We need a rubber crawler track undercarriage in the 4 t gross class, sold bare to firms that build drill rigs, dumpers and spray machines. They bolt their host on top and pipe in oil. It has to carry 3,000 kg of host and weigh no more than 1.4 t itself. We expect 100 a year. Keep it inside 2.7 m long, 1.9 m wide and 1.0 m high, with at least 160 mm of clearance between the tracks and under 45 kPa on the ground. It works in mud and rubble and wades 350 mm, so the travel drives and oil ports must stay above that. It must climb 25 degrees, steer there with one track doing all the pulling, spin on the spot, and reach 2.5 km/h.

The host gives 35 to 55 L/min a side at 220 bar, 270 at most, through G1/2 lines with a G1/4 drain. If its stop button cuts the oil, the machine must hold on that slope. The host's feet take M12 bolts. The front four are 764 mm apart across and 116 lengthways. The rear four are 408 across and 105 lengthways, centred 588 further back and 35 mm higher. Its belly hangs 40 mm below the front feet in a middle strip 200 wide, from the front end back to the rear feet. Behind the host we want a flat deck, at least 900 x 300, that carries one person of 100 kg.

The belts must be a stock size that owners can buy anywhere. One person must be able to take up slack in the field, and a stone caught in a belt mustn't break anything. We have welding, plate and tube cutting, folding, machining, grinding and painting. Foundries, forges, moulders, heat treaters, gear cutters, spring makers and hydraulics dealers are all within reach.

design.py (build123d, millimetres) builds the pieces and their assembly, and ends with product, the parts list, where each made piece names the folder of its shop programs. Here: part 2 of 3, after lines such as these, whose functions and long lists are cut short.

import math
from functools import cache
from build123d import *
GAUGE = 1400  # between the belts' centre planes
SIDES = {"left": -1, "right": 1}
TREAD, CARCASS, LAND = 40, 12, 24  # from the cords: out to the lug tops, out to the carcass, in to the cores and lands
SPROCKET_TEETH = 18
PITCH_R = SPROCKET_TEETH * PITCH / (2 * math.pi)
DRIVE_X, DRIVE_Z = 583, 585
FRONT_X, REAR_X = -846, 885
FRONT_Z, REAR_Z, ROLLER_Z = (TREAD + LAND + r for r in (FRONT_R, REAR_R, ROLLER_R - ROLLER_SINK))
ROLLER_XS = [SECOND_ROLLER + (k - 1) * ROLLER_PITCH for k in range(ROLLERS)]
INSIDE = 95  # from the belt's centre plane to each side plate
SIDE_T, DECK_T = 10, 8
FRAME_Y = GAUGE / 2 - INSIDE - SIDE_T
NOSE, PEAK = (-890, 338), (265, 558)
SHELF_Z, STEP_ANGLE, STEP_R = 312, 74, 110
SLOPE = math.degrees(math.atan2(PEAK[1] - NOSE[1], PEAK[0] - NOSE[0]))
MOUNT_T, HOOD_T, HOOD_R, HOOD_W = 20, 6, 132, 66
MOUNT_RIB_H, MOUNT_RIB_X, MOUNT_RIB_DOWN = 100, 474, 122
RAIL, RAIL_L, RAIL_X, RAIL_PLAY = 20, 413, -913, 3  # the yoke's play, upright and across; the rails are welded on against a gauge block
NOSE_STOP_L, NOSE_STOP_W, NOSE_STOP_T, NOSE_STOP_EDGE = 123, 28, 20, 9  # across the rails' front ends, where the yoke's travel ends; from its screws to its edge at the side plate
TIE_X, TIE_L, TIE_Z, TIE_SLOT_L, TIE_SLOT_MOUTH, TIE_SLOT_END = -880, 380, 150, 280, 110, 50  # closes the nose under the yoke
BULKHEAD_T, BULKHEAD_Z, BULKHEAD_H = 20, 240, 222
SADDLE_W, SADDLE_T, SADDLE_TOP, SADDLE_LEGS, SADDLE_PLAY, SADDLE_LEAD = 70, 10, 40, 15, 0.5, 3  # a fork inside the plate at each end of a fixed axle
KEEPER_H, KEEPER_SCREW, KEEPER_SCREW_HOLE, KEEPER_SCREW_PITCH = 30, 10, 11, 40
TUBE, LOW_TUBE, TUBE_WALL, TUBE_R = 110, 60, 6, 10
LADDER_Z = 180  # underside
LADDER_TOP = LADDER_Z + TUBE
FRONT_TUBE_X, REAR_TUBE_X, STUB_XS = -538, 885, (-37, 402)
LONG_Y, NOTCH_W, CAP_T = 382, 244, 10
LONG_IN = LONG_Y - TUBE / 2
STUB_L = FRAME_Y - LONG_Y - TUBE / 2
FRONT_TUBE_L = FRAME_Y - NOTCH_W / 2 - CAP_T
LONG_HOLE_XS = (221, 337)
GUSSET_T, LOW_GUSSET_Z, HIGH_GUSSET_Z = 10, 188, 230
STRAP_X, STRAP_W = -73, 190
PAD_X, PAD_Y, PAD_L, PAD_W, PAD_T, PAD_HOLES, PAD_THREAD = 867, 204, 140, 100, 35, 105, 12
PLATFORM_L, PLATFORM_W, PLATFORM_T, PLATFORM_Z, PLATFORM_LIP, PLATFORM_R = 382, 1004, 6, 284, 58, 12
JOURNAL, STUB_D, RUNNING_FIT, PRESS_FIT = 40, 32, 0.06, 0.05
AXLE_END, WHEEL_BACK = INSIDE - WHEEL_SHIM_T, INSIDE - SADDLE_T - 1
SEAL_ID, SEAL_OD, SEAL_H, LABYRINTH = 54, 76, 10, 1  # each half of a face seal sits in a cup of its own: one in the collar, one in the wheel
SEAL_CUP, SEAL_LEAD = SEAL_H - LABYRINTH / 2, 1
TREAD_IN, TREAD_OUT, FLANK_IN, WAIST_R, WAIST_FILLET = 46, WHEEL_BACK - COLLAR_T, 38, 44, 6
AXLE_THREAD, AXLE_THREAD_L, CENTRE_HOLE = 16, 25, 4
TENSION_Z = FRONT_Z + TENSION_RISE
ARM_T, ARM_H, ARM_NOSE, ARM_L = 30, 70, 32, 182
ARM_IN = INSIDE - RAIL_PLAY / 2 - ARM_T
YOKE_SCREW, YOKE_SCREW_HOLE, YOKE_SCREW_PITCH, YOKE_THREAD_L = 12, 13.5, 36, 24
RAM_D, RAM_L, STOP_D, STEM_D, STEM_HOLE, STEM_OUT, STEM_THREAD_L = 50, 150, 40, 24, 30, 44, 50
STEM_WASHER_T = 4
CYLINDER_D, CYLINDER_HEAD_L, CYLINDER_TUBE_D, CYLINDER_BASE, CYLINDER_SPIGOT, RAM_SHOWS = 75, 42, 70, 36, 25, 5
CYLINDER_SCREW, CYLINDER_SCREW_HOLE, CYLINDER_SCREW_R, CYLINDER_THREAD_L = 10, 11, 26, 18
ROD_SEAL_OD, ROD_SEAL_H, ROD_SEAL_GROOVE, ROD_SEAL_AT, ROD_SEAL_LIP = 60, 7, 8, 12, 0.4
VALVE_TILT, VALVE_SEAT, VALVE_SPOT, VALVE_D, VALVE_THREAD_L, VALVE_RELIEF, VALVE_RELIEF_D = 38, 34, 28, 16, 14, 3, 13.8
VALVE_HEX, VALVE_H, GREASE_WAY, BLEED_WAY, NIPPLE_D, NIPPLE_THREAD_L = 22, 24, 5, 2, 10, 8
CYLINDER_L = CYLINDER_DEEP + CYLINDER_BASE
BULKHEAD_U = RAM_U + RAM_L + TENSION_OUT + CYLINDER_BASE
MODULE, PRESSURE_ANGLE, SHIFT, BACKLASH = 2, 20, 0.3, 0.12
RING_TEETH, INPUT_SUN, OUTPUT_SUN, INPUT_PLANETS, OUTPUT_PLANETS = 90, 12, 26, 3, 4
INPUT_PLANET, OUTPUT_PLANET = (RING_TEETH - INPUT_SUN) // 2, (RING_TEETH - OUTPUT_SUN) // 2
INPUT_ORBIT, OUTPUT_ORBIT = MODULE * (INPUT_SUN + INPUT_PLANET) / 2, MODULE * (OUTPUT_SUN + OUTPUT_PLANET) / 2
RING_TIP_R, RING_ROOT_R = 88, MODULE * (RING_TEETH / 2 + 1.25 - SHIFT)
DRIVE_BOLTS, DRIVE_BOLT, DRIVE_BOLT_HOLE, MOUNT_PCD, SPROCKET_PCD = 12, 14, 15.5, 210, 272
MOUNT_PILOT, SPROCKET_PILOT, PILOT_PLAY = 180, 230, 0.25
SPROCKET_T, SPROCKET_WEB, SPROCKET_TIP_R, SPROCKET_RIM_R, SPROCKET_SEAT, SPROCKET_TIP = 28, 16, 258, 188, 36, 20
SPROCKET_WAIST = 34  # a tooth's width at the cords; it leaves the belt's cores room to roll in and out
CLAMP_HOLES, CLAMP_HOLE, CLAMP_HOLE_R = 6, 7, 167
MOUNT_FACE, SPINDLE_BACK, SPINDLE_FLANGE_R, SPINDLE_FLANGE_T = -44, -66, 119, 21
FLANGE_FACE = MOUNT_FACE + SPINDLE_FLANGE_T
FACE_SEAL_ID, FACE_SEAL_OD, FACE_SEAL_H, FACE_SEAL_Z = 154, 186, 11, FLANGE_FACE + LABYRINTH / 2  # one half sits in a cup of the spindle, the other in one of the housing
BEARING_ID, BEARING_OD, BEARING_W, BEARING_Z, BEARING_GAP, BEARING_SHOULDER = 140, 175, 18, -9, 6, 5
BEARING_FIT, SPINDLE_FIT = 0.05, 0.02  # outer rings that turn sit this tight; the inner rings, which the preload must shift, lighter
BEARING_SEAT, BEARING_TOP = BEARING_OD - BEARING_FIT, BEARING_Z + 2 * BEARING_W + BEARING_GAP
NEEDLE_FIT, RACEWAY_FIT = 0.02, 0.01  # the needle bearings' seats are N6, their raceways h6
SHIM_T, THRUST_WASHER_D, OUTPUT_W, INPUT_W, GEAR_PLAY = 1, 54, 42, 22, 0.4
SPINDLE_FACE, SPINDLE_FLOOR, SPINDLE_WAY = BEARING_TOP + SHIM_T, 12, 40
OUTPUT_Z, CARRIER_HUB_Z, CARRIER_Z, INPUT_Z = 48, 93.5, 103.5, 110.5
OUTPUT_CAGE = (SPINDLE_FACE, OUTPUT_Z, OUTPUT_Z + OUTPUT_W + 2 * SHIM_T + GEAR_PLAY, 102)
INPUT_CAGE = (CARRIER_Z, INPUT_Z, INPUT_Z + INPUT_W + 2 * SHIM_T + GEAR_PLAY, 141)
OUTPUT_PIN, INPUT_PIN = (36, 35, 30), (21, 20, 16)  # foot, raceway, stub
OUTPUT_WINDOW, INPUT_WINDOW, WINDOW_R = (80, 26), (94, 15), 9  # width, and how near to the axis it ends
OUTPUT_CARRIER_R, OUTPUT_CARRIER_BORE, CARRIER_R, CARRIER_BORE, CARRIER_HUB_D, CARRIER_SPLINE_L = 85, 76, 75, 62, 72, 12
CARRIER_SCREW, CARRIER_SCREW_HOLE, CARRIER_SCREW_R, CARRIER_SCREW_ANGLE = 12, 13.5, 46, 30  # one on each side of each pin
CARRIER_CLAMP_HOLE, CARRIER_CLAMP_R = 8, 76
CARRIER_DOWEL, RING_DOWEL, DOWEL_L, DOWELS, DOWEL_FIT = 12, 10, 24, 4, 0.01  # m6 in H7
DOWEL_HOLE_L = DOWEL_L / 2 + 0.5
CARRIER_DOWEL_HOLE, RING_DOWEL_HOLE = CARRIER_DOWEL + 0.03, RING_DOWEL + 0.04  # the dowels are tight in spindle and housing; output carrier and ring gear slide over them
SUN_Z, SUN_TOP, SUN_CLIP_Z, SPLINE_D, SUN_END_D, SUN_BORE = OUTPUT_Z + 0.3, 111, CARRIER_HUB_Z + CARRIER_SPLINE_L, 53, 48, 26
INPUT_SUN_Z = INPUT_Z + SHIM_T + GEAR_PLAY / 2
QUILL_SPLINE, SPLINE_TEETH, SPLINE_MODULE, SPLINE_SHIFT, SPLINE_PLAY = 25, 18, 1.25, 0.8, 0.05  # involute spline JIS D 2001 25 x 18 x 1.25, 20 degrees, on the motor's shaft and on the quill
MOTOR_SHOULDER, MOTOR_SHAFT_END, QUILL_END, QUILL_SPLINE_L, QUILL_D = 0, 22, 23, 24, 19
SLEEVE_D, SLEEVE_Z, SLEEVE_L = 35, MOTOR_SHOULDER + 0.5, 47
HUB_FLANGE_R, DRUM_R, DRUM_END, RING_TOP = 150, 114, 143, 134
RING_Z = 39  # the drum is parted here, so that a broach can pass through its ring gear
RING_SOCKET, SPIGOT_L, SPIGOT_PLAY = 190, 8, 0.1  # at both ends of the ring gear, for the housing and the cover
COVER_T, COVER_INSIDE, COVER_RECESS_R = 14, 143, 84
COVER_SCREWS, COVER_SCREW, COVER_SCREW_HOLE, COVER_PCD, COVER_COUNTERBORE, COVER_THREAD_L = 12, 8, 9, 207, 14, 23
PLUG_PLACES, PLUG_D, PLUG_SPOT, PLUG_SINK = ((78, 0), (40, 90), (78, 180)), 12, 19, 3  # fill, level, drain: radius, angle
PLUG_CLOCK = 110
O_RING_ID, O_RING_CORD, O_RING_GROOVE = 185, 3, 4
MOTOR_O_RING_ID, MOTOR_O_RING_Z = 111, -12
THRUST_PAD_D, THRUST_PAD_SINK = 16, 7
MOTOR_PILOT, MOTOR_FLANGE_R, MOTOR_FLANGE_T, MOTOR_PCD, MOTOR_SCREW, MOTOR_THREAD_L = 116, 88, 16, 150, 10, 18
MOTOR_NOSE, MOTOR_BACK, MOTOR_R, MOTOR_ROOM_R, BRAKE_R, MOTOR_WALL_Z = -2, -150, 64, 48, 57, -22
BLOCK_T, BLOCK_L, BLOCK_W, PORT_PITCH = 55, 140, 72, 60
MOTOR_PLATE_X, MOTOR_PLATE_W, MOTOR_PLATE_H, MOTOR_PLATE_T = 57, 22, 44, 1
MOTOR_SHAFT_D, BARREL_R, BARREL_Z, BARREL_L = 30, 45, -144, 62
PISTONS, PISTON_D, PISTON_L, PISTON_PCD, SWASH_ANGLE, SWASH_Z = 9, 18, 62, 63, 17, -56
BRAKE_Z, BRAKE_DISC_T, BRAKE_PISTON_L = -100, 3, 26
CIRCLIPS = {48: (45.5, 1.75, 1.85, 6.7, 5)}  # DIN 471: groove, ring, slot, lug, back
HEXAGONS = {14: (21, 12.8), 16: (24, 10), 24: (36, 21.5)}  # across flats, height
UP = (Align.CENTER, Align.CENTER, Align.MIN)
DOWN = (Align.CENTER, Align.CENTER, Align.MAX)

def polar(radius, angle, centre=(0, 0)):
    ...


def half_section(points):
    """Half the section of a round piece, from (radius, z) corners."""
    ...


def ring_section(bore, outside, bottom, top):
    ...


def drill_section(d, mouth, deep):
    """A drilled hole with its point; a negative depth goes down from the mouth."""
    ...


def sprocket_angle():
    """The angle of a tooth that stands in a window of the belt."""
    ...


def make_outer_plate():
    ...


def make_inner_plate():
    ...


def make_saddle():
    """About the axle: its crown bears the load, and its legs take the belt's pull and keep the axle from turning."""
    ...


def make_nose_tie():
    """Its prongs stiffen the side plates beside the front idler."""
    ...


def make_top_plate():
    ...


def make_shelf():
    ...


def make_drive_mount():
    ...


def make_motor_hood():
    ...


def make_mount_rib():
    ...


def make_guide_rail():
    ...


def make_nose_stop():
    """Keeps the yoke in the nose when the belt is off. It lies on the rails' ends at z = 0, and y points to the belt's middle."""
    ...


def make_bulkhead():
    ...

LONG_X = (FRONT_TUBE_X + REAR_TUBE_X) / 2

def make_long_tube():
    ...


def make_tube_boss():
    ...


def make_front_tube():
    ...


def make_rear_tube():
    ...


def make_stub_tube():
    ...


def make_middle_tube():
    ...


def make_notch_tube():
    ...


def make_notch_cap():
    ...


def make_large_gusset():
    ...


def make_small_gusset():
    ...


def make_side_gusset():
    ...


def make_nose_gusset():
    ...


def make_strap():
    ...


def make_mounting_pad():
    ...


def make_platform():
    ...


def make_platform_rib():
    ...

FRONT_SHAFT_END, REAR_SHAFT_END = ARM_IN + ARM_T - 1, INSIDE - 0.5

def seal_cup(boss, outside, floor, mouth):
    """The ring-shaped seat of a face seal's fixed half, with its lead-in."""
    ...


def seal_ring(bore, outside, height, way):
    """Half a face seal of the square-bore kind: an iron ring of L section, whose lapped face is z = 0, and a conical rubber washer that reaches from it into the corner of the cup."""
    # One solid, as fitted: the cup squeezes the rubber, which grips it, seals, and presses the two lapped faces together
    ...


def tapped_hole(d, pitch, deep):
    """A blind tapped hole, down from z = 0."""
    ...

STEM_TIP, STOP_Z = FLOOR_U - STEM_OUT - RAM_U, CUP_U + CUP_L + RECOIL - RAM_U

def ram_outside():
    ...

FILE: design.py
def make_ram():
    with BuildPart() as ram:
        revolve(half_section([(0, STEM_TIP), *ram_outside(), (0, RAM_L)]), Axis.Z)
    return ram.part


VALVE_Z, GREASE_WAY_L = -CYLINDER_BASE / 2, CYLINDER_BASE / 2 + 4
CYLINDER_END, ROD_SEAL_Z = BULKHEAD_T - 5, ROD_SEAL_AT - CYLINDER_L


def cylinder_outside():
    spigot = CYLINDER_SPIGOT / 2 - 0.15
    return [(spigot - 1, CYLINDER_END), (spigot, CYLINDER_END - 1), (spigot, 0), (CYLINDER_D / 2, 0), (CYLINDER_D / 2, 2 - CYLINDER_HEAD_L),
            (CYLINDER_TUBE_D / 2, -CYLINDER_HEAD_L), (CYLINDER_TUBE_D / 2, 2 - CYLINDER_L), (CYLINDER_TUBE_D / 2 - 2, -CYLINDER_L)]


def cylinder_bore():
    return [(RAM_D / 2 + 1, -CYLINDER_L), (RAM_D / 2, 1 - CYLINDER_L), (RAM_D / 2, -CYLINDER_BASE)]


def make_grease_cylinder():
    """Its base is z = 0, its valve port faces +x."""
    with BuildPart() as cylinder:
        revolve(half_section([(0, CYLINDER_END), *cylinder_outside(), *cylinder_bore(), (0, -CYLINDER_BASE)]), Axis.Z)
        revolve(ring_section(RAM_D, ROD_SEAL_OD, ROD_SEAL_Z, ROD_SEAL_Z + ROD_SEAL_GROOVE), Axis.Z, mode=Mode.SUBTRACT)
        revolve(drill_section(GREASE_WAY, -CYLINDER_BASE, GREASE_WAY_L), Axis.Z, mode=Mode.SUBTRACT)
        with Locations(Plane.YZ.offset(VALVE_SEAT).shift_origin((VALVE_SEAT, 0, VALVE_Z))):
            Cylinder(VALVE_SPOT / 2, 10, align=UP, mode=Mode.SUBTRACT)
            add(tapped_hole(VALVE_D, 1.5, VALVE_THREAD_L + 2), mode=Mode.SUBTRACT)
            Cylinder(GREASE_WAY / 2, VALVE_SEAT, align=DOWN, mode=Mode.SUBTRACT)
        with GridLocations(0, 2 * CYLINDER_SCREW_R, 1, 2):
            add(tapped_hole(CYLINDER_SCREW, 1.5, CYLINDER_THREAD_L), mode=Mode.SUBTRACT)
    return cylinder.part


def make_rod_seal():
    r, w, h = RAM_D / 2, (ROD_SEAL_OD - RAM_D) / 2, ROD_SEAL_H
    grip = (ROD_SEAL_OD + PRESS_FIT) / 2  # as fitted, its outer lip lies flat on the groove's floor
    with BuildPart() as seal:
        revolve(half_section([(r + w / 2, 0.55 * h), (r + 0.3 * w, h), (r + 0.12 * w, h), (r - ROD_SEAL_LIP, 0.82 * h), (r + 0.05 * w, 0.4 * h), (r + 0.05 * w, 0), (r + 0.95 * w, 0), (grip, 0.4 * h),
                              (grip, 0.82 * h), (r + 0.88 * w, h), (r + 0.7 * w, h)]), Axis.Z)
    return seal.part


def valve_outside():
    return [(VALVE_D / 2 - 1.2, -VALVE_THREAD_L), (VALVE_D / 2, 1.2 - VALVE_THREAD_L), (VALVE_D / 2, 0)]


def make_grease_valve():
    with BuildPart() as valve:
        extrude(hexagon(VALVE_HEX), amount=VALVE_H)
        revolve(half_section([(0, -VALVE_THREAD_L), *valve_outside(), (0, 0)]), Axis.Z)
        revolve(ring_section(VALVE_RELIEF_D, VALVE_D, -VALVE_RELIEF, 0), Axis.Z, mode=Mode.SUBTRACT)
        Hole(GREASE_WAY / 2)
        with Locations(Plane.YZ.shift_origin((0, 0, -VALVE_RELIEF / 2))):
            Cylinder(BLEED_WAY / 2, VALVE_D, align=UP, mode=Mode.SUBTRACT)  # one turn back lifts the copper ring and lets the grease out
        with Locations((0, 0, VALVE_H)):
            add(tapped_hole(NIPPLE_D, 1, NIPPLE_THREAD_L), mode=Mode.SUBTRACT)  # DIN 71412 nipple, M10 x 1
    return valve.part


def make_grease_nipple():
    with BuildPart() as nipple:
        extrude(hexagon(11), amount=3)
        revolve(half_section([(0, -5.5), (4.4, -5.5), (5, -4.9), (5, 0), (3, 0), (3, 3), (2.45, 4.4), (2.45, 5.8), (3.25, 6.8), (3.25, 7.9), (1.6, 10.5), (0, 10.5)]), Axis.Z)
        with Locations((0, 0, 3)):
            Cylinder(1.25, 8.5, align=DOWN, mode=Mode.SUBTRACT)
    return nipple.part


# ================================================================ Travel drive

def involute(angle):
    return math.tan(angle) - angle


def gear_flank(teeth, shift, root_r, tip_r, play, module=MODULE, steps=6):
    """(radius, half the tooth's angle) up one flank."""
    pitch_r, pressure = module * teeth / 2, math.radians(PRESSURE_ANGLE)
    base_r = pitch_r * math.cos(pressure)
    half = (module * (math.pi / 2 + 2 * shift * math.tan(pressure)) - play) / (2 * pitch_r) + involute(pressure)
    start = max(root_r, base_r)
    radii = [start + (tip_r - start) * (k / steps) ** 1.5 for k in range(steps + 1)]
    return [(r, math.degrees(half - involute(math.acos(base_r / r)))) for r in radii]


def gear_outline(teeth, shift, root_r=None, tip_r=None, play=BACKLASH, module=MODULE):
    """An involute wheel with a tooth on +x."""
    root_r, tip_r = root_r or module * (teeth / 2 - 1.25 + shift), tip_r or module * (teeth / 2 + 1 + shift)
    flank, step = gear_flank(teeth, shift, root_r, tip_r, play, module), 360 / teeth
    foot = flank[0][1]
    with BuildLine() as tooth:
        for way in (-1, 1):
            Spline(*[polar(r, way * half) for r, half in flank])
            if flank[0][0] > root_r:
                Line(polar(root_r, way * foot), polar(flank[0][0], way * foot))
        CenterArc((0, 0), tip_r, -flank[-1][1], 2 * flank[-1][1])
        CenterArc((0, 0), root_r, foot, step - 2 * foot)
    return Face(Wire([edge.rotate(Axis.Z, k * step) for k in range(teeth) for edge in tooth.edges()]))


def sprocket_outline():
    root_r, step = PITCH_R - LAND, 360 / SPROCKET_TEETH
    seat, tip = math.degrees(SPROCKET_SEAT / 2 / root_r), math.degrees(SPROCKET_TIP / 2 / SPROCKET_TIP_R)
    waist = math.degrees(SPROCKET_WAIST / 2 / PITCH_R)
    with BuildSketch() as outline:
        with BuildLine():
            for k in range(SPROCKET_TEETH):
                at = k * step
                for way in (-1, 1):
                    ThreePointArc(polar(root_r, at + way * (step / 2 - seat)), polar(PITCH_R, at + way * waist), polar(SPROCKET_TIP_R, at + way * tip))
                CenterArc((0, 0), SPROCKET_TIP_R, at - tip, 2 * tip)
                CenterArc((0, 0), root_r, at + step / 2 - seat, 2 * seat)
        make_face()
        fillet(outline.vertices(), 5)
    return outline.sketch


def sprocket_dish(way):
    return half_section([(0, way * SPROCKET_WEB / 2), (SPROCKET_RIM_R - 12, way * SPROCKET_WEB / 2), (SPROCKET_RIM_R, way * SPROCKET_T / 2), (0, way * SPROCKET_T / 2)])


def make_sprocket():
    with BuildPart() as sprocket:
        extrude(sprocket_outline(), amount=SPROCKET_T / 2, both=True)
        for way in (-1, 1):
            revolve(sprocket_dish(way), Axis.Z, mode=Mode.SUBTRACT)
        Hole(SPROCKET_PILOT / 2)  # travel drive hub: pilot 230, 12 x M14 on 272
        with PolarLocations(SPROCKET_PCD / 2, DRIVE_BOLTS):
            Hole(DRIVE_BOLT_HOLE / 2)
        with PolarLocations(CLAMP_HOLE_R, CLAMP_HOLES):
            Hole(CLAMP_HOLE / 2)  # hold it on the mill's table
    return sprocket.part


def spindle_back():
    pilot = (MOUNT_PILOT - PILOT_PLAY) / 2
    return [(pilot - 1, SPINDLE_BACK), (pilot, SPINDLE_BACK + 1), (pilot, MOUNT_FACE), (SPINDLE_FLANGE_R, MOUNT_FACE)]


def spindle_nose():
    seat, shoulder = (BEARING_ID + SPINDLE_FIT) / 2, BEARING_ID / 2 + BEARING_SHOULDER
    return [(SPINDLE_FLANGE_R, FLANGE_FACE), (shoulder, FLANGE_FACE), (shoulder, BEARING_Z), (seat, BEARING_Z), (seat, SPINDLE_FACE - 0.5), (seat - 0.5, SPINDLE_FACE)]


def spindle_bore():
    return [(MOTOR_PILOT / 2 + 1, SPINDLE_BACK), (MOTOR_PILOT / 2, SPINDLE_BACK + 3), (MOTOR_PILOT / 2, SPINDLE_FLOOR), (SPINDLE_WAY / 2, SPINDLE_FLOOR)]


def motor_screws():
    return [polar(MOTOR_PCD / 2, 45 + 90 * k) for k in range(4)]


def pin_places(radius, count):
    return [polar(radius, 360 * k / count) for k in range(count)]


def carrier_screws():
    return [polar(CARRIER_SCREW_R, 360 * k / OUTPUT_PLANETS + way * CARRIER_SCREW_ANGLE) for k in range(OUTPUT_PLANETS) for way in (-1, 1)]


def carrier_dowels():
    """Between the pins. Like the ring gear's dowels, they carry the drive's torque."""
    return [polar(OUTPUT_ORBIT, 360 * (k + 0.5) / DOWELS) for k in range(DOWELS)]


def carrier_clamps():
    return [polar(CARRIER_CLAMP_R, 360 * (k + 0.5) / OUTPUT_PLANETS) for k in range(OUTPUT_PLANETS)]


def ring_dowels():
    return [polar(COVER_PCD / 2, 360 * k / DOWELS + 180 / COVER_SCREWS) for k in range(DOWELS)]


def make_spindle():
    with BuildPart() as spindle:
        revolve(half_section([*spindle_back(), *spindle_nose(), (SPINDLE_WAY / 2, SPINDLE_FACE), *spindle_bore()[::-1]]), Axis.Z)
        revolve(seal_cup(FACE_SEAL_ID - LABYRINTH, FACE_SEAL_OD, FACE_SEAL_Z - FACE_SEAL_H, FLANGE_FACE), Axis.Z, mode=Mode.SUBTRACT)
        with BuildSketch(Plane.XY.offset(MOUNT_FACE)), PolarLocations(MOUNT_PCD / 2, DRIVE_BOLTS):
            Circle(DRIVE_BOLT / 2)
        extrude(amount=SPINDLE_FLANGE_T, mode=Mode.SUBTRACT)
        with Locations(*[Location((x, y, SPINDLE_BACK), (180, 0, 0)) for x, y in motor_screws()]):
            add(tapped_hole(MOTOR_SCREW, 1.5, MOTOR_THREAD_L), mode=Mode.SUBTRACT)
        with Locations((0, 0, SPINDLE_FACE)):
            with Locations(*carrier_screws()):
                Hole(CARRIER_SCREW_HOLE / 2, SPINDLE_FACE - SPINDLE_FLOOR)
            with Locations(*carrier_dowels()):
                Hole(CARRIER_DOWEL / 2, DOWEL_HOLE_L)
    return spindle.part


def make_bearing_shim():
    """Picked by its thickness: the output carrier presses it on the outer bearing, and so preloads the pair."""
    with BuildPart() as shim:
        Cylinder(BEARING_ID / 2 + BEARING_SHOULDER, SHIM_T, align=UP)
        Hole(BEARING_ID / 2 + 0.15)
    return shim.part


HUB_BACK, HUB_FACE = FLANGE_FACE + LABYRINTH, -SPROCKET_WEB / 2
HUB_END, HUB_O_RING_Z, SPIGOT_R = RING_Z + SPIGOT_L, RING_Z + SPIGOT_L / 2 - 0.5, (RING_SOCKET - SPIGOT_PLAY) / 2


def housing_outside():
    pilot = (SPROCKET_PILOT - PILOT_PLAY) / 2
    return [(HUB_FLANGE_R - 1, HUB_BACK), (HUB_FLANGE_R, HUB_BACK + 1), (HUB_FLANGE_R, HUB_FACE - 1), (HUB_FLANGE_R - 1, HUB_FACE),
            (pilot, HUB_FACE), (pilot, 10), (DRUM_R, 12), (DRUM_R, RING_Z), (SPIGOT_R, RING_Z), (SPIGOT_R, HUB_END - 1), (SPIGOT_R - 1, HUB_END)]


def housing_inboard_bore():
    seal, seat, floor = FACE_SEAL_OD / 2, BEARING_SEAT / 2, FACE_SEAL_Z + FACE_SEAL_H
    return [(seal + SEAL_LEAD, HUB_BACK), (seal, HUB_BACK + SEAL_LEAD), (seal, floor), (seat + 1, floor), (seat, floor + 1), (seat, BEARING_Z + BEARING_W), (seat - BEARING_SHOULDER, BEARING_Z + BEARING_W)]


def housing_outboard_bore():
    seat = BEARING_SEAT / 2
    return [(RING_TIP_R + 0.5, HUB_END), (RING_TIP_R, HUB_END - 0.5), (RING_TIP_R, BEARING_TOP + 2), (seat, BEARING_TOP + 1), (seat, BEARING_TOP - BEARING_W), (seat - BEARING_SHOULDER, BEARING_TOP - BEARING_W)]


def o_ring_groove(z):
    return ring_section(O_RING_ID, RING_SOCKET, z - O_RING_GROOVE / 2, z + O_RING_GROOVE / 2)


def make_ring_housing():
    with BuildPart() as housing:
        revolve(half_section([*housing_outside(), *housing_outboard_bore(), *housing_inboard_bore()[::-1]]), Axis.Z)
        revolve(o_ring_groove(HUB_O_RING_Z), Axis.Z, mode=Mode.SUBTRACT)
        with PolarLocations(SPROCKET_PCD / 2, DRIVE_BOLTS):
            Hole(DRIVE_BOLT_HOLE / 2)
        with Locations((0, 0, RING_Z)):
            with PolarLocations(COVER_PCD / 2, COVER_SCREWS):
                add(tapped_hole(COVER_SCREW, 1.25, COVER_THREAD_L), mode=Mode.SUBTRACT)
            with Locations(*ring_dowels()):
                add(dowel_hole(RING_DOWEL), mode=Mode.SUBTRACT)
    return housing.part


def dowel_hole(d):
    """Drilled and reamed, down from z = 0."""
    with BuildPart() as hole:
        revolve(drill_section(d, 0, -DOWEL_HOLE_L), Axis.Z)
    return hole.part


def ring_teeth():
    """The gaps of the ring gear, as the teeth of a wheel."""
    return dict(teeth=RING_TEETH, shift=-SHIFT, root_r=RING_TIP_R - 0.2, tip_r=RING_ROOT_R, play=-BACKLASH)


def ring_socket(end, teeth):
    """From one end of the ring gear in to its teeth."""
    socket, way = RING_SOCKET / 2, math.copysign(1, teeth - end)
    return [(socket + 0.5, end), (socket, end + way), (socket, teeth), (RING_TIP_R, teeth)]


def make_ring_gear():
    with BuildPart() as ring:
        revolve(half_section([(DRUM_R - 0.5, RING_Z), (DRUM_R, RING_Z + 0.5), (DRUM_R, DRUM_END - 0.5), (DRUM_R - 0.5, DRUM_END), *ring_socket(DRUM_END, RING_TOP), *ring_socket(RING_Z, OUTPUT_Z)[::-1]]), Axis.Z)
        extrude(Pos(0, 0, OUTPUT_Z) * gear_outline(**ring_teeth()), amount=RING_TOP - OUTPUT_Z, dir=(0, 0, 1), mode=Mode.SUBTRACT)
        with Locations((0, 0, DRUM_END)), PolarLocations(COVER_PCD / 2, COVER_SCREWS):
            Hole(COVER_SCREW_HOLE / 2, DRUM_END - RING_Z)
        with Locations(*[Location((x, y, RING_Z), (180, 0, 0)) for x, y in ring_dowels()]):
            add(dowel_hole(RING_DOWEL_HOLE), mode=Mode.SUBTRACT)
    return ring.part


COVER_FACE = DRUM_END + COVER_T
O_RING_Z = DRUM_END - SPIGOT_L / 2


def cover_outside():
    return [(SPIGOT_R - 1, DRUM_END - SPIGOT_L), (SPIGOT_R, DRUM_END - SPIGOT_L + 1), (SPIGOT_R, DRUM_END), (DRUM_R, DRUM_END), (DRUM_R, COVER_FACE - 1.5), (DRUM_R - 1.5, COVER_FACE)]


def make_end_cover():
    with BuildPart() as cover:
        revolve(half_section([(0, COVER_INSIDE), (COVER_RECESS_R, COVER_INSIDE), (COVER_RECESS_R, DRUM_END - SPIGOT_L), *cover_outside(), (0, COVER_FACE)]), Axis.Z)
        revolve(o_ring_groove(O_RING_Z), Axis.Z, mode=Mode.SUBTRACT)
        with Locations((0, 0, COVER_INSIDE)):
            Cylinder(THRUST_PAD_D / 2, THRUST_PAD_SINK, align=UP, mode=Mode.SUBTRACT)
        with Locations((0, 0, COVER_FACE)):
            with PolarLocations(COVER_PCD / 2, COVER_SCREWS):
                CounterBoreHole(COVER_SCREW_HOLE / 2, COVER_COUNTERBORE / 2, COVER_SCREW)
            with Locations(*[polar(*place) for place in PLUG_PLACES]):
                CounterBoreHole(PLUG_D / 2, PLUG_SPOT / 2, PLUG_SINK)  # DIN 908 plugs, M12 x 1.5
    return cover.part


THRUST_PAD_Z = INPUT_SUN_Z + INPUT_W + 0.3
THRUST_PAD_L, THRUST_PAD_CHAMFER = COVER_INSIDE + THRUST_PAD_SINK - THRUST_PAD_Z, 0.8


def make_thrust_pad():
    with BuildPart() as pad:
        Cylinder((THRUST_PAD_D + PRESS_FIT) / 2, THRUST_PAD_L, align=UP)
        chamfer(pad.edges().filter_by(GeomType.CIRCLE), THRUST_PAD_CHAMFER)
    return pad.part


NEEDLES = {OUTPUT_PIN: (45, 20, 2.5, 34), INPUT_PIN: (26, 20, 2, 26)}  # NK 35/20, HK2020: outside, width, needle, count


def planet(teeth, width, pin):
    with BuildPart() as wheel:
        extrude(gear_outline(teeth, -SHIFT), amount=width, dir=(0, 0, 1))
        bore = (NEEDLES[pin][0] - NEEDLE_FIT) / 2
        revolve(half_section([(0, 0), (bore + 0.6, 0), (bore, 0.6), (bore, width - 0.6), (bore + 0.6, width), (0, width)]), Axis.Z, mode=Mode.SUBTRACT)
    return wheel.part


def make_output_planet():
    return planet(OUTPUT_PLANET, OUTPUT_W, OUTPUT_PIN)


def make_input_planet():
    return planet(INPUT_PLANET, INPUT_W, INPUT_PIN)


def make_thrust_washer():
    with BuildPart() as ring:
        Cylinder(THRUST_WASHER_D / 2, SHIM_T, align=UP)
        Hole(OUTPUT_PIN[1] / 2 + 0.15)
    return ring.part


def make_output_sun():
    """Its teeth run on, turned down, as the carrier's spline."""
    groove, _, slot, *_ = CIRCLIPS[SUN_END_D]
    with BuildPart() as sun:
        extrude(Pos(0, 0, SUN_Z) * gear_outline(OUTPUT_SUN, SHIFT), amount=SUN_TOP - SUN_Z, dir=(0, 0, 1))
        revolve(ring_section(SPLINE_D, 2 * SPLINE_D, CARRIER_HUB_Z, SUN_TOP), Axis.Z, mode=Mode.SUBTRACT)
        revolve(ring_section(SUN_END_D, 2 * SPLINE_D, SUN_CLIP_Z, SUN_TOP), Axis.Z, mode=Mode.SUBTRACT)
        revolve(ring_section(groove, 2 * SPLINE_D, SUN_CLIP_Z, SUN_CLIP_Z + slot), Axis.Z, mode=Mode.SUBTRACT)
        revolve(ring_section(0, SUN_BORE, SUN_Z, SUN_TOP), Axis.Z, mode=Mode.SUBTRACT)
    return sun.part


def shaft_spline():
    return dict(teeth=SPLINE_TEETH, shift=SPLINE_SHIFT, tip_r=QUILL_SPLINE / 2 - 0.1 * SPLINE_MODULE, play=SPLINE_PLAY, module=SPLINE_MODULE)


def sleeve_spline():
    """The gaps of its hub, as the teeth of a shaft."""
    return {**shaft_spline(), "root_r": QUILL_SPLINE / 2 - SPLINE_MODULE, "tip_r": QUILL_SPLINE / 2, "play": 0}


def make_input_sun():
    """Sun and quill shaft in one."""
    with BuildPart() as sun:
        extrude(Pos(0, 0, INPUT_SUN_Z) * gear_outline(INPUT_SUN, SHIFT), amount=INPUT_W, dir=(0, 0, 1))
        revolve(ring_section(0, QUILL_D, QUILL_END + QUILL_SPLINE_L, INPUT_SUN_Z), Axis.Z)
        extrude(Pos(0, 0, QUILL_END) * gear_outline(**shaft_spline()), amount=QUILL_SPLINE_L, dir=(0, 0, 1))
    return sun.part


def sleeve_mouth(end, way):
    return [(QUILL_SPLINE / 2 + 0.5, end), (sleeve_spline()["root_r"] - 0.1, end + 1.85 * way)]


def make_coupling_sleeve():
    """Joins the motor's shaft to the quill, and floats between that shaft's shoulder and the output sun."""
    with BuildPart() as sleeve:
        revolve(half_section([(SLEEVE_D / 2, 0), (SLEEVE_D / 2, SLEEVE_L), *sleeve_mouth(SLEEVE_L, -1), *sleeve_mouth(0, 1)[::-1]]), Axis.Z)
        extrude(gear_outline(**sleeve_spline()), amount=SLEEVE_L, dir=(0, 0, 1), mode=Mode.SUBTRACT)
    return sleeve.part


def planet_room(cage, window, orbit_r, pin):
    """What is cut out of a carrier for the planet on +x: its window, and the two seats of its pin."""
    (bottom, floor, roof, top), (width, inner_end), (foot, _, stub) = cage, window, pin
    with BuildPart() as room:
        with BuildSketch(Plane.YZ.offset(inner_end)), Locations((0, (floor + roof) / 2)):
            RectangleRounded(width, roof - floor, WINDOW_R)
        extrude(amount=RING_TIP_R)
        with Locations((orbit_r, 0, floor)):
            Cylinder(foot / 2, floor - bottom, align=DOWN)
        with Locations((orbit_r, 0, roof)):
            Cylinder(stub / 2, top - roof, align=UP)
    return room.part


def make_output_carrier():
    """Screwed and dowelled to the spindle."""
    bottom, floor, _, top = OUTPUT_CAGE
    with BuildPart() as carrier:
        revolve(half_section([(SPINDLE_WAY / 2, bottom), *cage_rim(OUTPUT_CARRIER_R, bottom, top), (OUTPUT_CARRIER_BORE / 2, top), (OUTPUT_CARRIER_BORE / 2, floor), (SPINDLE_WAY / 2, floor)]), Axis.Z)
        with PolarLocations(0, OUTPUT_PLANETS):
            add(planet_room(OUTPUT_CAGE, OUTPUT_WINDOW, OUTPUT_ORBIT, OUTPUT_PIN), mode=Mode.SUBTRACT)
        with Locations((0, 0, bottom)):
            with Locations(*carrier_screws()):
                Cylinder(CARRIER_SCREW / 2, floor - bottom, align=UP, mode=Mode.SUBTRACT)  # M12
            with Locations(*carrier_dowels()):
                Cylinder(CARRIER_DOWEL_HOLE / 2, DOWEL_HOLE_L, align=UP, mode=Mode.SUBTRACT)
        with Locations(*carrier_clamps()):
            Hole(CARRIER_CLAMP_HOLE / 2)  # hold it on the mill's table
    return carrier.part


def cage_rim(radius, bottom, top):
    return [(radius - 1, bottom), (radius, bottom + 1), (radius, top - 1), (radius - 1, top)]


def carrier_spline():
    return dict(teeth=OUTPUT_SUN, shift=SHIFT, root_r=MODULE * (OUTPUT_SUN / 2 - 1.25 + SHIFT) + 0.4, tip_r=SPLINE_D / 2 + 0.05, play=0)


def make_carrier():
    """The input stage's; it floats on the output sun."""
    bottom, *_, top = INPUT_CAGE
    with BuildPart() as carrier:
        revolve(half_section([(0, CARRIER_HUB_Z), (CARRIER_HUB_D / 2, CARRIER_HUB_Z), (CARRIER_HUB_D / 2, bottom), *cage_rim(CARRIER_R, bottom, top), (CARRIER_BORE / 2, top), (CARRIER_BORE / 2, SUN_CLIP_Z), (0, SUN_CLIP_Z)]), Axis.Z)
        with PolarLocations(0, INPUT_PLANETS):
            add(planet_room(INPUT_CAGE, INPUT_WINDOW, INPUT_ORBIT, INPUT_PIN), mode=Mode.SUBTRACT)
        extrude(Pos(0, 0, CARRIER_HUB_Z) * gear_outline(**carrier_spline()), amount=CARRIER_SPLINE_L, dir=(0, 0, 1), mode=Mode.SUBTRACT)
    return carrier.part


def pin_outside(pin, cage):
    """It goes in from the bottom, is pressed into both cheeks at once, and stops with its shoulder on the roof."""
    bottom, floor, roof, top = cage
    foot, race, stub = (pin[0] + PRESS_FIT) / 2, (pin[1] - RACEWAY_FIT) / 2, (pin[2] + PRESS_FIT) / 2
    return [(foot, bottom), (foot, floor - 1), (race, floor - 0.5), (race, roof - 0.6), (race - 0.6, roof), (stub, roof), (stub, top - 0.6), (stub - 0.6, top)]


def stepped_pin(pin, cage):
    with BuildPart() as stepped:
        revolve(half_section([(0, cage[0]), *pin_outside(pin, cage), (0, cage[-1])]), Axis.Z)
    return stepped.part


def make_output_pin():
    return stepped_pin(OUTPUT_PIN, OUTPUT_CAGE)


def make_planet_pin():
    return stepped_pin(INPUT_PIN, INPUT_CAGE)


def needle_cup(pin):
    raceway, (outside, width, needle, _) = pin[1], NEEDLES[pin]
    with BuildPart() as cup:
        Cylinder(outside / 2, width)
        chamfer(cup.edges().filter_by(GeomType.CIRCLE), 0.6)
        Cylinder(raceway / 2 + needle, width - 2, mode=Mode.SUBTRACT)
        Hole(raceway / 2 + 0.2 * needle)
    return cup.part


def needles(pin):
    """They run on the hardened pin."""
    _, width, needle, count = NEEDLES[pin]
    middle = (pin[1] + needle) / 2
    with BuildPart() as cage:
        revolve(ring_section(2 * middle - 0.4 * needle, 2 * middle + 0.5 * needle, 1.1 - width / 2, width / 2 - 1.1), Axis.Z)
        with PolarLocations(middle, count):
            Cylinder(needle / 2 - 0.01, width - 3.6)
    return cage.part


def make_output_needle_cup():
    return needle_cup(OUTPUT_PIN)


def make_output_needles():
    return needles(OUTPUT_PIN)


def make_input_needle_cup():
    return needle_cup(INPUT_PIN)


def make_input_needles():
    return needles(INPUT_PIN)


BALL_R, BALL_CIRCLE, BALLS = 5, (BEARING_ID + BEARING_OD) / 4, 36


def make_main_bearing_inner():
    with BuildPart() as inner:
        revolve(ring_section(BEARING_ID, 2 * BALL_CIRCLE - 7, -BEARING_W / 2, BEARING_W / 2), Axis.Z)
        with PolarLocations(BALL_CIRCLE, BALLS):
            Sphere(BALL_R)
    return inner.part


def make_main_bearing_outer():
    with BuildPart() as outer:
        revolve(ring_section(2 * BALL_CIRCLE + 7, BEARING_OD, -BEARING_W / 2, BEARING_W / 2), Axis.Z)
        Torus(BALL_CIRCLE, BALL_R + 0.03, mode=Mode.SUBTRACT)
    return outer.part


def make_drive_seal_fixed():
    return seal_ring(FACE_SEAL_ID, FACE_SEAL_OD + PRESS_FIT, FACE_SEAL_H, -1)


def make_drive_seal_turning():
    return seal_ring(FACE_SEAL_ID, FACE_SEAL_OD + PRESS_FIT, FACE_SEAL_H, 1)


def o_ring(bore):
    with BuildPart() as ring:
        Torus((bore + O_RING_CORD) / 2, O_RING_CORD / 2)
    return ring.part


def make_cover_o_ring():
    return o_ring(O_RING_ID)


def make_housing_o_ring():
    return o_ring(O_RING_ID)

# ---------------------------------------------------------------- The bought motor, in the drive's coordinates

PORTS = (((-PORT_PITCH / 2, 14), 20.95), ((PORT_PITCH / 2, 14), 20.95), ((0, -22), 13.16))  # G1/2 main ports A and B, G1/4 case drain
BLOCK_FACE = MOTOR_BACK - BLOCK_T


def make_motor_case():
    """With its valve block."""
    collar, collar_top = MOTOR_SHAFT_D / 2 + 1.9, MOTOR_BACK + 5  # centres the valve plate
    pilot, flange, journal, brake_seat = MOTOR_PILOT / 2 - 0.03, SPINDLE_BACK - MOTOR_FLANGE_T, MOTOR_SHAFT_D / 2 + 0.03, BRAKE_Z + 4 * BRAKE_DISC_T
    with BuildPart() as case:
        revolve(half_section([(journal, MOTOR_NOSE), (pilot - 2, MOTOR_NOSE), (pilot, MOTOR_NOSE - 4), (pilot, SPINDLE_BACK), (MOTOR_FLANGE_R, SPINDLE_BACK), (MOTOR_FLANGE_R, flange + 2), (MOTOR_FLANGE_R - 2, flange),
                              (MOTOR_R, flange), (MOTOR_R, MOTOR_BACK - 15), (MOTOR_R - 3, MOTOR_BACK - 18), (0, MOTOR_BACK - 18), (0, collar_top), (collar, collar_top), (collar, MOTOR_BACK), (BRAKE_R, MOTOR_BACK), (BRAKE_R, brake_seat),
                              (MOTOR_ROOM_R, brake_seat), (MOTOR_ROOM_R, MOTOR_WALL_Z), (journal, MOTOR_WALL_Z)]), Axis.Z)
        revolve(ring_section(MOTOR_O_RING_ID, MOTOR_PILOT, MOTOR_O_RING_Z - O_RING_GROOVE / 2, MOTOR_O_RING_Z + O_RING_GROOVE / 2), Axis.Z, mode=Mode.SUBTRACT)
        with Locations(*motor_screws()):
            Hole(5.5)
        with BuildSketch(Plane.XY.offset(MOTOR_BACK)):
            RectangleRounded(BLOCK_L, BLOCK_W, 14)
        extrude(amount=-BLOCK_T)
        with BuildSketch(Plane.YZ), Locations((0, MOTOR_BACK - BLOCK_T / 2)):
            RegularPolygon(15, 6, major_radius=False)  # caps of the counterbalance spool
        extrude(amount=BLOCK_L / 2 + 12, both=True)
        with Locations((0, 0, collar_top)):
            Cylinder(journal, collar_top - MOTOR_BACK + 14, align=DOWN, mode=Mode.SUBTRACT)
        with BuildSketch(Plane.XY.offset(BLOCK_FACE)), Locations((MOTOR_PLATE_X, 0)):
            RectangleRounded(MOTOR_PLATE_W, MOTOR_PLATE_H, 2)
        extrude(amount=MOTOR_PLATE_T, mode=Mode.SUBTRACT)  # recess for the motor's plate
        for (x, y), d in PORTS:
            with Locations((x, y, BLOCK_FACE)):
                Cylinder(d / 2, 16, align=UP, mode=Mode.SUBTRACT)
                Cylinder(d / 4, BLOCK_T, align=UP, mode=Mode.SUBTRACT)
    return case.part


def make_motor_plate():
    with BuildPart() as plate:
        with BuildSketch(Plane.XY.offset(BLOCK_FACE)), Locations((MOTOR_PLATE_X, 0)):
            RectangleRounded(MOTOR_PLATE_W + PRESS_FIT, MOTOR_PLATE_H + PRESS_FIT, 2)
        extrude(amount=MOTOR_PLATE_T)
    return plate.part


def make_motor_o_ring():
    return o_ring(MOTOR_O_RING_ID)


def make_valve_plate():
    with BuildPart() as plate:
        with BuildSketch(Plane.XY.offset(MOTOR_BACK)):
            Circle(BARREL_R)
            Circle(MOTOR_SHAFT_D / 2 + 2, mode=Mode.SUBTRACT)
            for start in (-60, 120):
                SlotArc(Edge.make_circle(PISTON_PCD / 2, start_angle=start, end_angle=start + 120), 9, mode=Mode.SUBTRACT)
        extrude(amount=BARREL_Z - MOTOR_BACK)
    return plate.part


def make_swash_plate():
    with BuildPart() as swash:
        revolve(ring_section(MOTOR_SHAFT_D + 6, 2 * MOTOR_ROOM_R, SWASH_Z - 20, MOTOR_WALL_Z), Axis.Z)
        split(bisect_by=Plane.XY.rotated((SWASH_ANGLE, 0, 0)).shift_origin((0, 0, 0)).moved(Pos(0, 0, SWASH_Z)))
    return swash.part


def make_motor_rotor():
    """Shaft, cylinder barrel and brake discs."""
    with BuildPart() as rotor:
        revolve(ring_section(0, MOTOR_SHAFT_D, MOTOR_BACK - 13, MOTOR_SHOULDER), Axis.Z)
        extrude(Pos(0, 0, MOTOR_SHOULDER) * gear_outline(**shaft_spline()), amount=MOTOR_SHAFT_END - MOTOR_SHOULDER, dir=(0, 0, 1))
        revolve(ring_section(0, 2 * BARREL_R, BARREL_Z, BARREL_Z + BARREL_L), Axis.Z)
        for k in (1, 3):
            revolve(ring_section(0, 2 * BRAKE_R - 2, BRAKE_Z + k * BRAKE_DISC_T, BRAKE_Z + (k + 1) * BRAKE_DISC_T), Axis.Z)
        with Locations((0, 0, BARREL_Z + BARREL_L)), PolarLocations(PISTON_PCD / 2, PISTONS):
            CounterBoreHole(4, PISTON_D / 2 + 0.02, BARREL_L - 6, BARREL_L)
    return rotor.part


def make_piston():
    with BuildPart() as piston:
        Sphere(PISTON_D / 2)
        Cylinder(PISTON_D / 2, PISTON_L - PISTON_D / 2, align=DOWN)
        with Locations((0, 0, -PISTON_D)):
            Cylinder(PISTON_D / 4, PISTON_L, align=DOWN, mode=Mode.SUBTRACT)
    return piston.part


def make_brake_plate():
    with BuildPart() as plate:
        revolve(ring_section(2 * BARREL_R + 2, 2 * BRAKE_R, 0, BRAKE_DISC_T), Axis.Z)
    return plate.part


def make_brake_piston():
    """With the nest of disc springs behind it."""
    with BuildPart() as piston:
        bore, back = BARREL_R + 1, BRAKE_Z - BRAKE_PISTON_L
        leaf = (back - MOTOR_BACK) / 4
        springs = [(bore + 6 * (k % 2), back - k * leaf) for k in range(5)]
        revolve(half_section([(bore, BRAKE_Z), *springs, *[(r + 4, z) for r, z in reversed(springs)], (BRAKE_R, back), (BRAKE_R, BRAKE_Z)]), Axis.Z)
    return piston.part


def port_cap(d):
    with BuildPart() as cap:
        Cylinder(d / 2, 10, align=DOWN)
        Cylinder(d / 2 + 4, 4, align=UP)
        chamfer(cap.edges().group_by(Axis.Z)[-1], 1)
        with Locations((0, 0, 4)):
            Box(d, 3, 4, mode=Mode.SUBTRACT)
    return cap.part


def make_port_cap():
    return port_cap(PORTS[0][1])


def make_drain_cap():
    return port_cap(PORTS[2][1])


# ================================================================ Standard parts

def hexagon(across_flats):
    with BuildSketch() as outline:
        RegularPolygon(across_flats / 2, 6, major_radius=False)
    return outline.sketch


def socket_screw(d, length):
    head, key = {8: (13, 6), 10: (16, 8), 12: (18, 10), 14: (21, 12)}[d]
    with BuildPart() as screw:
        revolve(half_section([(0, -length), (d / 2 - 0.6, -length), (d / 2, 0.6 - length), (d / 2, 0), (head / 2, 0), (head / 2, 0.9 * d), (head / 2 - 0.1 * d, d), (0, d)]), Axis.Z)
        extrude(Pos(0, 0, d) * hexagon(key), amount=-0.55 * d, mode=Mode.SUBTRACT)
    return screw.part


def crowned_hexagon(across_flats, height):
    with BuildPart() as head:
        extrude(hexagon(across_flats), amount=height)
        flat, corner = across_flats / 2 - 0.2, 0.6 * across_flats
        revolve(half_section([(0, 0), (flat, 0), (corner, 0.06 * across_flats), (corner, height - 0.06 * across_flats), (flat, height), (0, height)]), Axis.Z, mode=Mode.INTERSECT)
    return head.part


def hex_bolt(d, length, across_flats, head):
    with BuildPart() as bolt:
        add(crowned_hexagon(across_flats, head))
        revolve(half_section([(0, -length), (d / 2 - 0.6, -length), (d / 2, 0.6 - length), (d / 2, 0), (0, 0)]), Axis.Z)
    return bolt.part


def hex_nut(d, across_flats, height):
    with BuildPart() as nut:
        add(crowned_hexagon(across_flats, height))
        Hole(d / 2)
    return nut.part


def washer(bore, outside, thickness):
    with BuildPart() as ring:
        revolve(ring_section(bore, outside, 0, thickness), Axis.Z)
    return ring.part


def circlip(shaft):
    groove, thickness, _, lug, back = CIRCLIPS[shaft]
    inner, gap = groove / 2, shaft / 7
    with BuildPart() as ring:
        with BuildSketch():
            with Locations((0, 0.2 * back)):
                Circle(inner + 0.8 * back)
            with Locations((0, -0.6 * inner)):
                Rectangle(gap + 8, inner + lug, align=(Align.CENTER, Align.MAX))
            Circle(inner + lug, mode=Mode.INTERSECT)
            Circle(inner, mode=Mode.SUBTRACT)
            Rectangle(gap, 2 * inner, align=(Align.CENTER, Align.MAX), mode=Mode.SUBTRACT)
            with Locations((0, 2.6 - inner - lug)), GridLocations(gap + 4, 0, 2, 1):
                Circle(0.9, mode=Mode.SUBTRACT)
        extrude(amount=thickness)
    return ring.part


def make_wheel_bolt():
    return hex_bolt(AXLE_THREAD, 35, *HEXAGONS[AXLE_THREAD])


def make_wheel_washer():
    return washer(17, 30, 3)


def make_mount_screw():
    return socket_screw(DRIVE_BOLT, 35)


def make_sprocket_screw():
    return socket_screw(DRIVE_BOLT, 45)


def make_sprocket_nut():
    return hex_nut(DRIVE_BOLT, *HEXAGONS[DRIVE_BOLT])


def make_cover_screw():
    return socket_screw(COVER_SCREW, 130)


def make_carrier_screw():
    return socket_screw(CARRIER_SCREW, 35)


def make_keeper_screw():
    return socket_screw(KEEPER_SCREW, 20)


def dowel(d):
    with BuildPart() as pin:
        Cylinder((d + DOWEL_FIT) / 2, DOWEL_L)
        chamfer(pin.edges().filter_by(GeomType.CIRCLE), 0.1 * d)
    return pin.part


def make_carrier_dowel():
    return dowel(CARRIER_DOWEL)


def make_ring_dowel():
    return dowel(RING_DOWEL)


def make_motor_screw():
    return socket_screw(MOTOR_SCREW, 30)


def make_cylinder_screw():
    return socket_screw(CYLINDER_SCREW, 35)


def make_yoke_screw():
    return socket_screw(YOKE_SCREW, 45)


def make_stop_screw():
    return socket_screw(YOKE_SCREW, 40)


def make_stem_washer():
    return washer(25, 44, STEM_WASHER_T)


def make_spring_nut():
    return hex_nut(STEM_D, *HEXAGONS[STEM_D])


def make_lock_nut():
    return hex_nut(STEM_D, HEXAGONS[STEM_D][0], 12)


def make_plate_screw():
    with BuildPart() as screw:
        revolve(half_section([(0, -12), (2.4, -12), (3, -11.4), (3, 0), (5.25, 0), (5.25, 0.5), (4.6, 1.5), (3.6, 2.5), (2.4, 3.3), (0, 3.3)]), Axis.Z)
        extrude(Pos(0, 0, 3.3) * hexagon(4), amount=-2.1, mode=Mode.SUBTRACT)
    return screw.part


def make_drive_plug():
    with BuildPart() as plug:
        revolve(half_section([(0, -12), (5, -12), (6, -11), (6, -2.25), (4.8, -2.25), (4.8, 0), (8.5, 0), (8.5, 2.5), (8, 3), (0, 3)]), Axis.Z)
        extrude(Pos(0, 0, 3) * hexagon(6), amount=-7, mode=Mode.SUBTRACT)
    return plug.part


SEALING_RING_T = 1.5


def make_plug_ring():
    return washer(PLUG_D + 0.2, 15.5, SEALING_RING_T)


def make_valve_ring():
    return washer(VALVE_D + 0.2, 22, SEALING_RING_T)


def make_pin_shim():
    return washer(INPUT_PIN[1] + 0.1, 35, SHIM_T)


def make_sun_circlip():
    return circlip(SUN_END_D)


# ================================================================ Places

def axle(side, x, z, out=0):
    """On a wheel's axle, so far outward from the belt's centre plane; z points outward."""
    return Location((x, side * (GAUGE / 2 + out), z), (-90 * side, 0, 0))


def upright(side, out, thickness, x=0, z=0):
    """For a plate drawn in the side view, whose inboard face lies so far outward from the belt's centre plane."""
    return Location((x, side * (GAUGE / 2 + out + thickness / 2) + thickness / 2, z), (90, 0, 0))


def along_tensioner(side, u):
    """On the tensioner's axis; z points to the rear, y up."""
    return Plane((FRONT_X + u, side * GAUGE / 2, TENSION_Z), x_dir=(0, 1, 0), z_dir=(1, 0, 0)).location


def nose_stop_place(side, out):
    """On the rails' front ends; z points forward."""
    return Location((RAIL_X, side * (GAUGE / 2 + out * (INSIDE - RAIL / 2)), FRONT_Z), (0, -90, 0)) * Rot(0, 0, 90 + 90 * side * out)


def cylinder_place(side):
    return along_tensioner(side, BULKHEAD_U) * Rot(0, 0, 90 - side * (90 - VALVE_TILT))


def valve_place(side, out):
    return cylinder_place(side) * Pos(VALVE_SEAT + out, 0, VALVE_Z) * Rot(0, 90, 0)


def corner(x, y, z, along, across):
    """For a gusset whose legs run along x and y by these signs."""
    return Plane((x, y, z + GUSSET_T / 2), x_dir=(along, 0, 0), z_dir=(0, 0, along * across)).location


def wheels(side):
    """Each wheel's name, its axle, and where its collars' outer faces lie."""
    rollers = [(f"roller {k + 1}", axle(side, x, ROLLER_Z), WHEEL_BACK) for k, x in enumerate(ROLLER_XS)]
    return rollers + [("rear idler", axle(side, REAR_X, REAR_Z), WHEEL_BACK), ("front idler", axle(side, FRONT_X, FRONT_Z), ARM_IN)]


ENDS = (Rot(180, 0, 0), Rot(0, 0, 0))  # inboard, outboard


def wheel_ends(inward):
    return [place * end * Pos(0, 0, back - inward) for side in SIDES.values() for _, place, back in wheels(side) for end in ENDS]


def oil_filler(wheel):
    if wheel == "front idler":
        return Pos(0, 0, FRONT_SHAFT_END)
    return Pos(WAIST_R - 0.5, 0, 0) * Rot(0, 90, 0)


def wheel_bolts(out):
    """Both ends of each roller, and the outer end of the rear idler."""
    return [place * end * Pos(0, 0, INSIDE + SIDE_T + out) for side in SIDES.values() for name, place, _ in wheels(side)[:-1] for end in (ENDS[1:] if name == "rear idler" else ENDS)]


def inside_plates(thickness, rear_inner=True):
    """For upright pieces that lie against the side plates at the fixed axles' ends."""
    axles = [(x, ROLLER_Z) for x in ROLLER_XS] + [(REAR_X, REAR_Z)]
    return [upright(side, out, thickness, x, z) for side in SIDES.values() for x, z in axles for out in (-INSIDE, INSIDE - thickness) if rear_inner or (x, out) != (REAR_X, -INSIDE)]


def drive(side, z=0):
    return axle(side, DRIVE_X, DRIVE_Z, z)


def hub_angle(side):
    return -side * sprocket_angle()


def hub(side, z=0):
    return drive(side, z) * Rot(0, 0, hub_angle(side))


def cover_place(side):
    step = 360 / COVER_SCREWS
    return hub(side) * Rot(0, 0, step * round((PLUG_CLOCK - hub_angle(side)) / step))


def planet_angle(side, teeth, orbit_angle):
    return orbit_angle + (hub_angle(side) - orbit_angle) * RING_TEETH / teeth


def sun_angle(side, sun_teeth, planet_teeth, orbit_angle):
    return orbit_angle + (orbit_angle + 180 + 180 / planet_teeth - planet_angle(side, planet_teeth, orbit_angle)) * planet_teeth / sun_teeth


def carrier_angle(side):
    return sun_angle(side, OUTPUT_SUN, OUTPUT_PLANET, 0)


def rotor_angle(side):
    return sun_angle(side, INPUT_SUN, INPUT_PLANET, carrier_angle(side))


def orbit_angles(side, stage):
    first, count = (carrier_angle(side), INPUT_PLANETS) if stage == "input" else (0, OUTPUT_PLANETS)
    return [first + k * 360 / count for k in range(count)]


def orbit(side, stage, z):
    """The axes of one stage's planets, each turned into mesh."""
    radius, teeth = (INPUT_ORBIT, INPUT_PLANET) if stage == "input" else (OUTPUT_ORBIT, OUTPUT_PLANET)
    return [drive(side, z) * Pos(*polar(radius, angle)) * Rot(0, 0, planet_angle(side, teeth, angle)) for angle in orbit_angles(side, stage)]


def piston_places(side):
    tilt = math.radians(SWASH_ANGLE)
    bores = [polar(PISTON_PCD / 2, rotor_angle(side) + k * 360 / PISTONS) for k in range(PISTONS)]
    return [drive(side) * Pos(x, y, SWASH_Z + y * math.tan(tilt) - PISTON_D / 2 / math.cos(tilt) - 0.05) for x, y in bores]


def circle_of(diameter, count):
    return [Rot(0, 0, k * 360 / count) * Pos(diameter / 2, 0) for k in range(count)]


def copies(piece, places):
    return [place * piece for place in places]


if __name__ == "__main__":
    BOTH, FLIP, ACROSS = list(SIDES.values()), Rot(180, 0, 0), Rot(0, 0, 90)
    TUBE_Z, LOW_Z, HALF = LADDER_Z + TUBE / 2, LADDER_Z + LOW_TUBE / 2, TUBE / 2
    MOUNT_BACK = MOUNT_FACE - MOUNT_T
    OUTPUT_PLANET_Z = OUTPUT_Z + SHIM_T + GEAR_PLAY / 2
    OUTPUT_BEARING_ZS = [OUTPUT_PLANET_Z + OUTPUT_W * part for part in (0.25, 0.75)]
    MAIN_BEARING_ZS = (BEARING_Z + BEARING_W / 2, BEARING_TOP - BEARING_W / 2)
    SIDE_CORNERS = [(FRONT_TUBE_X, 1), (STUB_XS[0], -1), (STUB_XS[0], 1), (STUB_XS[1], -1), (STUB_XS[1], 1), (REAR_TUBE_X, -1)]
    LARGE_CORNERS, SMALL_CORNERS = [(FRONT_TUBE_X, 1), (STUB_XS[1], -1)], [(STUB_XS[1], 1), (REAR_TUBE_X, -1)]
    RIB_FEET = [((MOUNT_RIB_X, SHELF_Z), 90), (polar(MOUNT_RIB_DOWN, -STEP_ANGLE, PEAK), 90 - STEP_ANGLE)]

    def rib_place(side, foot, rise):
        inboard, up = Vector(0, -side, 0), Vector(polar(1, rise)[0], 0, polar(1, rise)[1])
        return Plane((foot[0], side * (GAUGE / 2 + MOUNT_BACK), foot[1]), x_dir=inboard, z_dir=inboard.cross(up)).location

    assembly = Compound(children=[
        *copies(make_inner_plate(), [upright(s, -INSIDE - SIDE_T, SIDE_T) for s in BOTH]),  # Inner plate
        *copies(make_outer_plate(), [upright(s, INSIDE, SIDE_T) for s in BOTH]),  # Outer plate
        *copies(make_top_plate(), [Location((NOSE[0], s * GAUGE / 2, NOSE[1]), (0, -SLOPE, 0)) * Pos(0, 0, -DECK_T) for s in BOTH]),  # Top plate
        *copies(make_shelf(), [Pos(0, s * GAUGE / 2, 0) for s in BOTH]),  # Shelf
        *copies(make_drive_mount(), [upright(s, MOUNT_BACK, MOUNT_T, DRIVE_X, DRIVE_Z) for s in BOTH]),  # Drive mount
        *copies(make_motor_hood(), [upright(s, MOUNT_FACE - HOOD_W, HOOD_W, DRIVE_X, DRIVE_Z) for s in BOTH]),  # Motor hood
        *copies(make_mount_rib(), [rib_place(s, *foot) for s in BOTH for foot in RIB_FEET]),  # Mount rib
        *copies(make_guide_rail(), [Pos(RAIL_X, s * (GAUGE / 2 + out * (INSIDE - RAIL / 2)), FRONT_Z + up * (ARM_H + RAIL_PLAY + RAIL) / 2) for s in BOTH for out in (-1, 1) for up in (-1, 1)]),  # Guide rail
        *copies(make_nose_stop(), [nose_stop_place(s, out) for s in BOTH for out in (-1, 1)]),  # Nose stop
        *copies(make_stop_screw(), [nose_stop_place(s, out) * Pos(up * (ARM_H + RAIL_PLAY + RAIL) / 2, 0, NOSE_STOP_T) for s in BOTH for out in (-1, 1) for up in (-1, 1)]),  # Stop screw
        *copies(make_bulkhead(), [along_tensioner(s, BULKHEAD_U + BULKHEAD_T / 2) * Rot(0, 90 - 90 * s, 0) for s in BOTH]),  # Bulkhead
        *copies(make_nose_tie(), [Pos(TIE_X, s * GAUGE / 2, TIE_Z) for s in BOTH]),  # Nose tie
        *copies(make_saddle(), inside_plates(SADDLE_T)),  # Saddle
        *copies(make_long_tube(), [Pos(LONG_X, s * LONG_Y, TUBE_Z) for s in BOTH]),  # Long tube
        *copies(make_tube_boss(), [Pos(x, s * LONG_Y, LADDER_TOP) for s in BOTH for x in LONG_HOLE_XS]),  # Tube boss
        *copies(make_front_tube(), [Pos(FRONT_TUBE_X, s * (FRAME_Y - FRONT_TUBE_L / 2), TUBE_Z) * ACROSS for s in BOTH]),  # Front tube
        *copies(make_notch_cap(), [Location((FRONT_TUBE_X, s * (NOTCH_W + CAP_T) / 2, TUBE_Z), (90, 0, 0)) for s in BOTH]),  # Notch cap
        Pos(FRONT_TUBE_X, 0, LOW_Z) * ACROSS * make_notch_tube(),  # Notch tube-1
        Pos(STUB_XS[1], 0, LOW_Z) * ACROSS * make_middle_tube(),  # Middle tube-1
        Pos(REAR_TUBE_X, 0, TUBE_Z) * ACROSS * make_rear_tube(),  # Rear tube-1
        *copies(make_stub_tube(), [Pos(x, s * (FRAME_Y - STUB_L / 2), TUBE_Z) * ACROSS for s in BOTH for x in STUB_XS]),  # Stub tube
        Pos(STRAP_X, 0, LOW_GUSSET_Z + GUSSET_T / 2) * make_strap(),  # Strap-1
        *copies(make_large_gusset(), [corner(x + way * HALF, s * LONG_IN, LOW_GUSSET_Z, way, -s) for s in BOTH for x, way in LARGE_CORNERS]),  # Large gusset
        *copies(make_small_gusset(), [corner(x + way * HALF, s * LONG_IN, LOW_GUSSET_Z, way, -s) for s in BOTH for x, way in SMALL_CORNERS]),  # Small gusset
        *copies(make_side_gusset(), [corner(x + way * HALF, s * FRAME_Y, HIGH_GUSSET_Z, way, -s) for s in BOTH for x, way in SIDE_CORNERS]),  # Side gusset
        *copies(make_nose_gusset(), [corner(FRONT_TUBE_X - HALF, s * FRAME_Y, HIGH_GUSSET_Z, -1, -s) for s in BOTH]),  # Nose gusset
        *copies(make_mounting_pad(), [Pos(PAD_X, s * PAD_Y, LADDER_TOP + PAD_T / 2) for s in BOTH]),  # Mounting pad
        Pos(REAR_TUBE_X + HALF, 0, PLATFORM_Z) * make_platform(),  # Platform-1
        *copies(make_platform_rib(), [Location((REAR_TUBE_X + HALF, s * (PLATFORM_W + DECK_T) / 2, LADDER_Z), (90, 0, 0)) for s in BOTH]),  # Platform rib
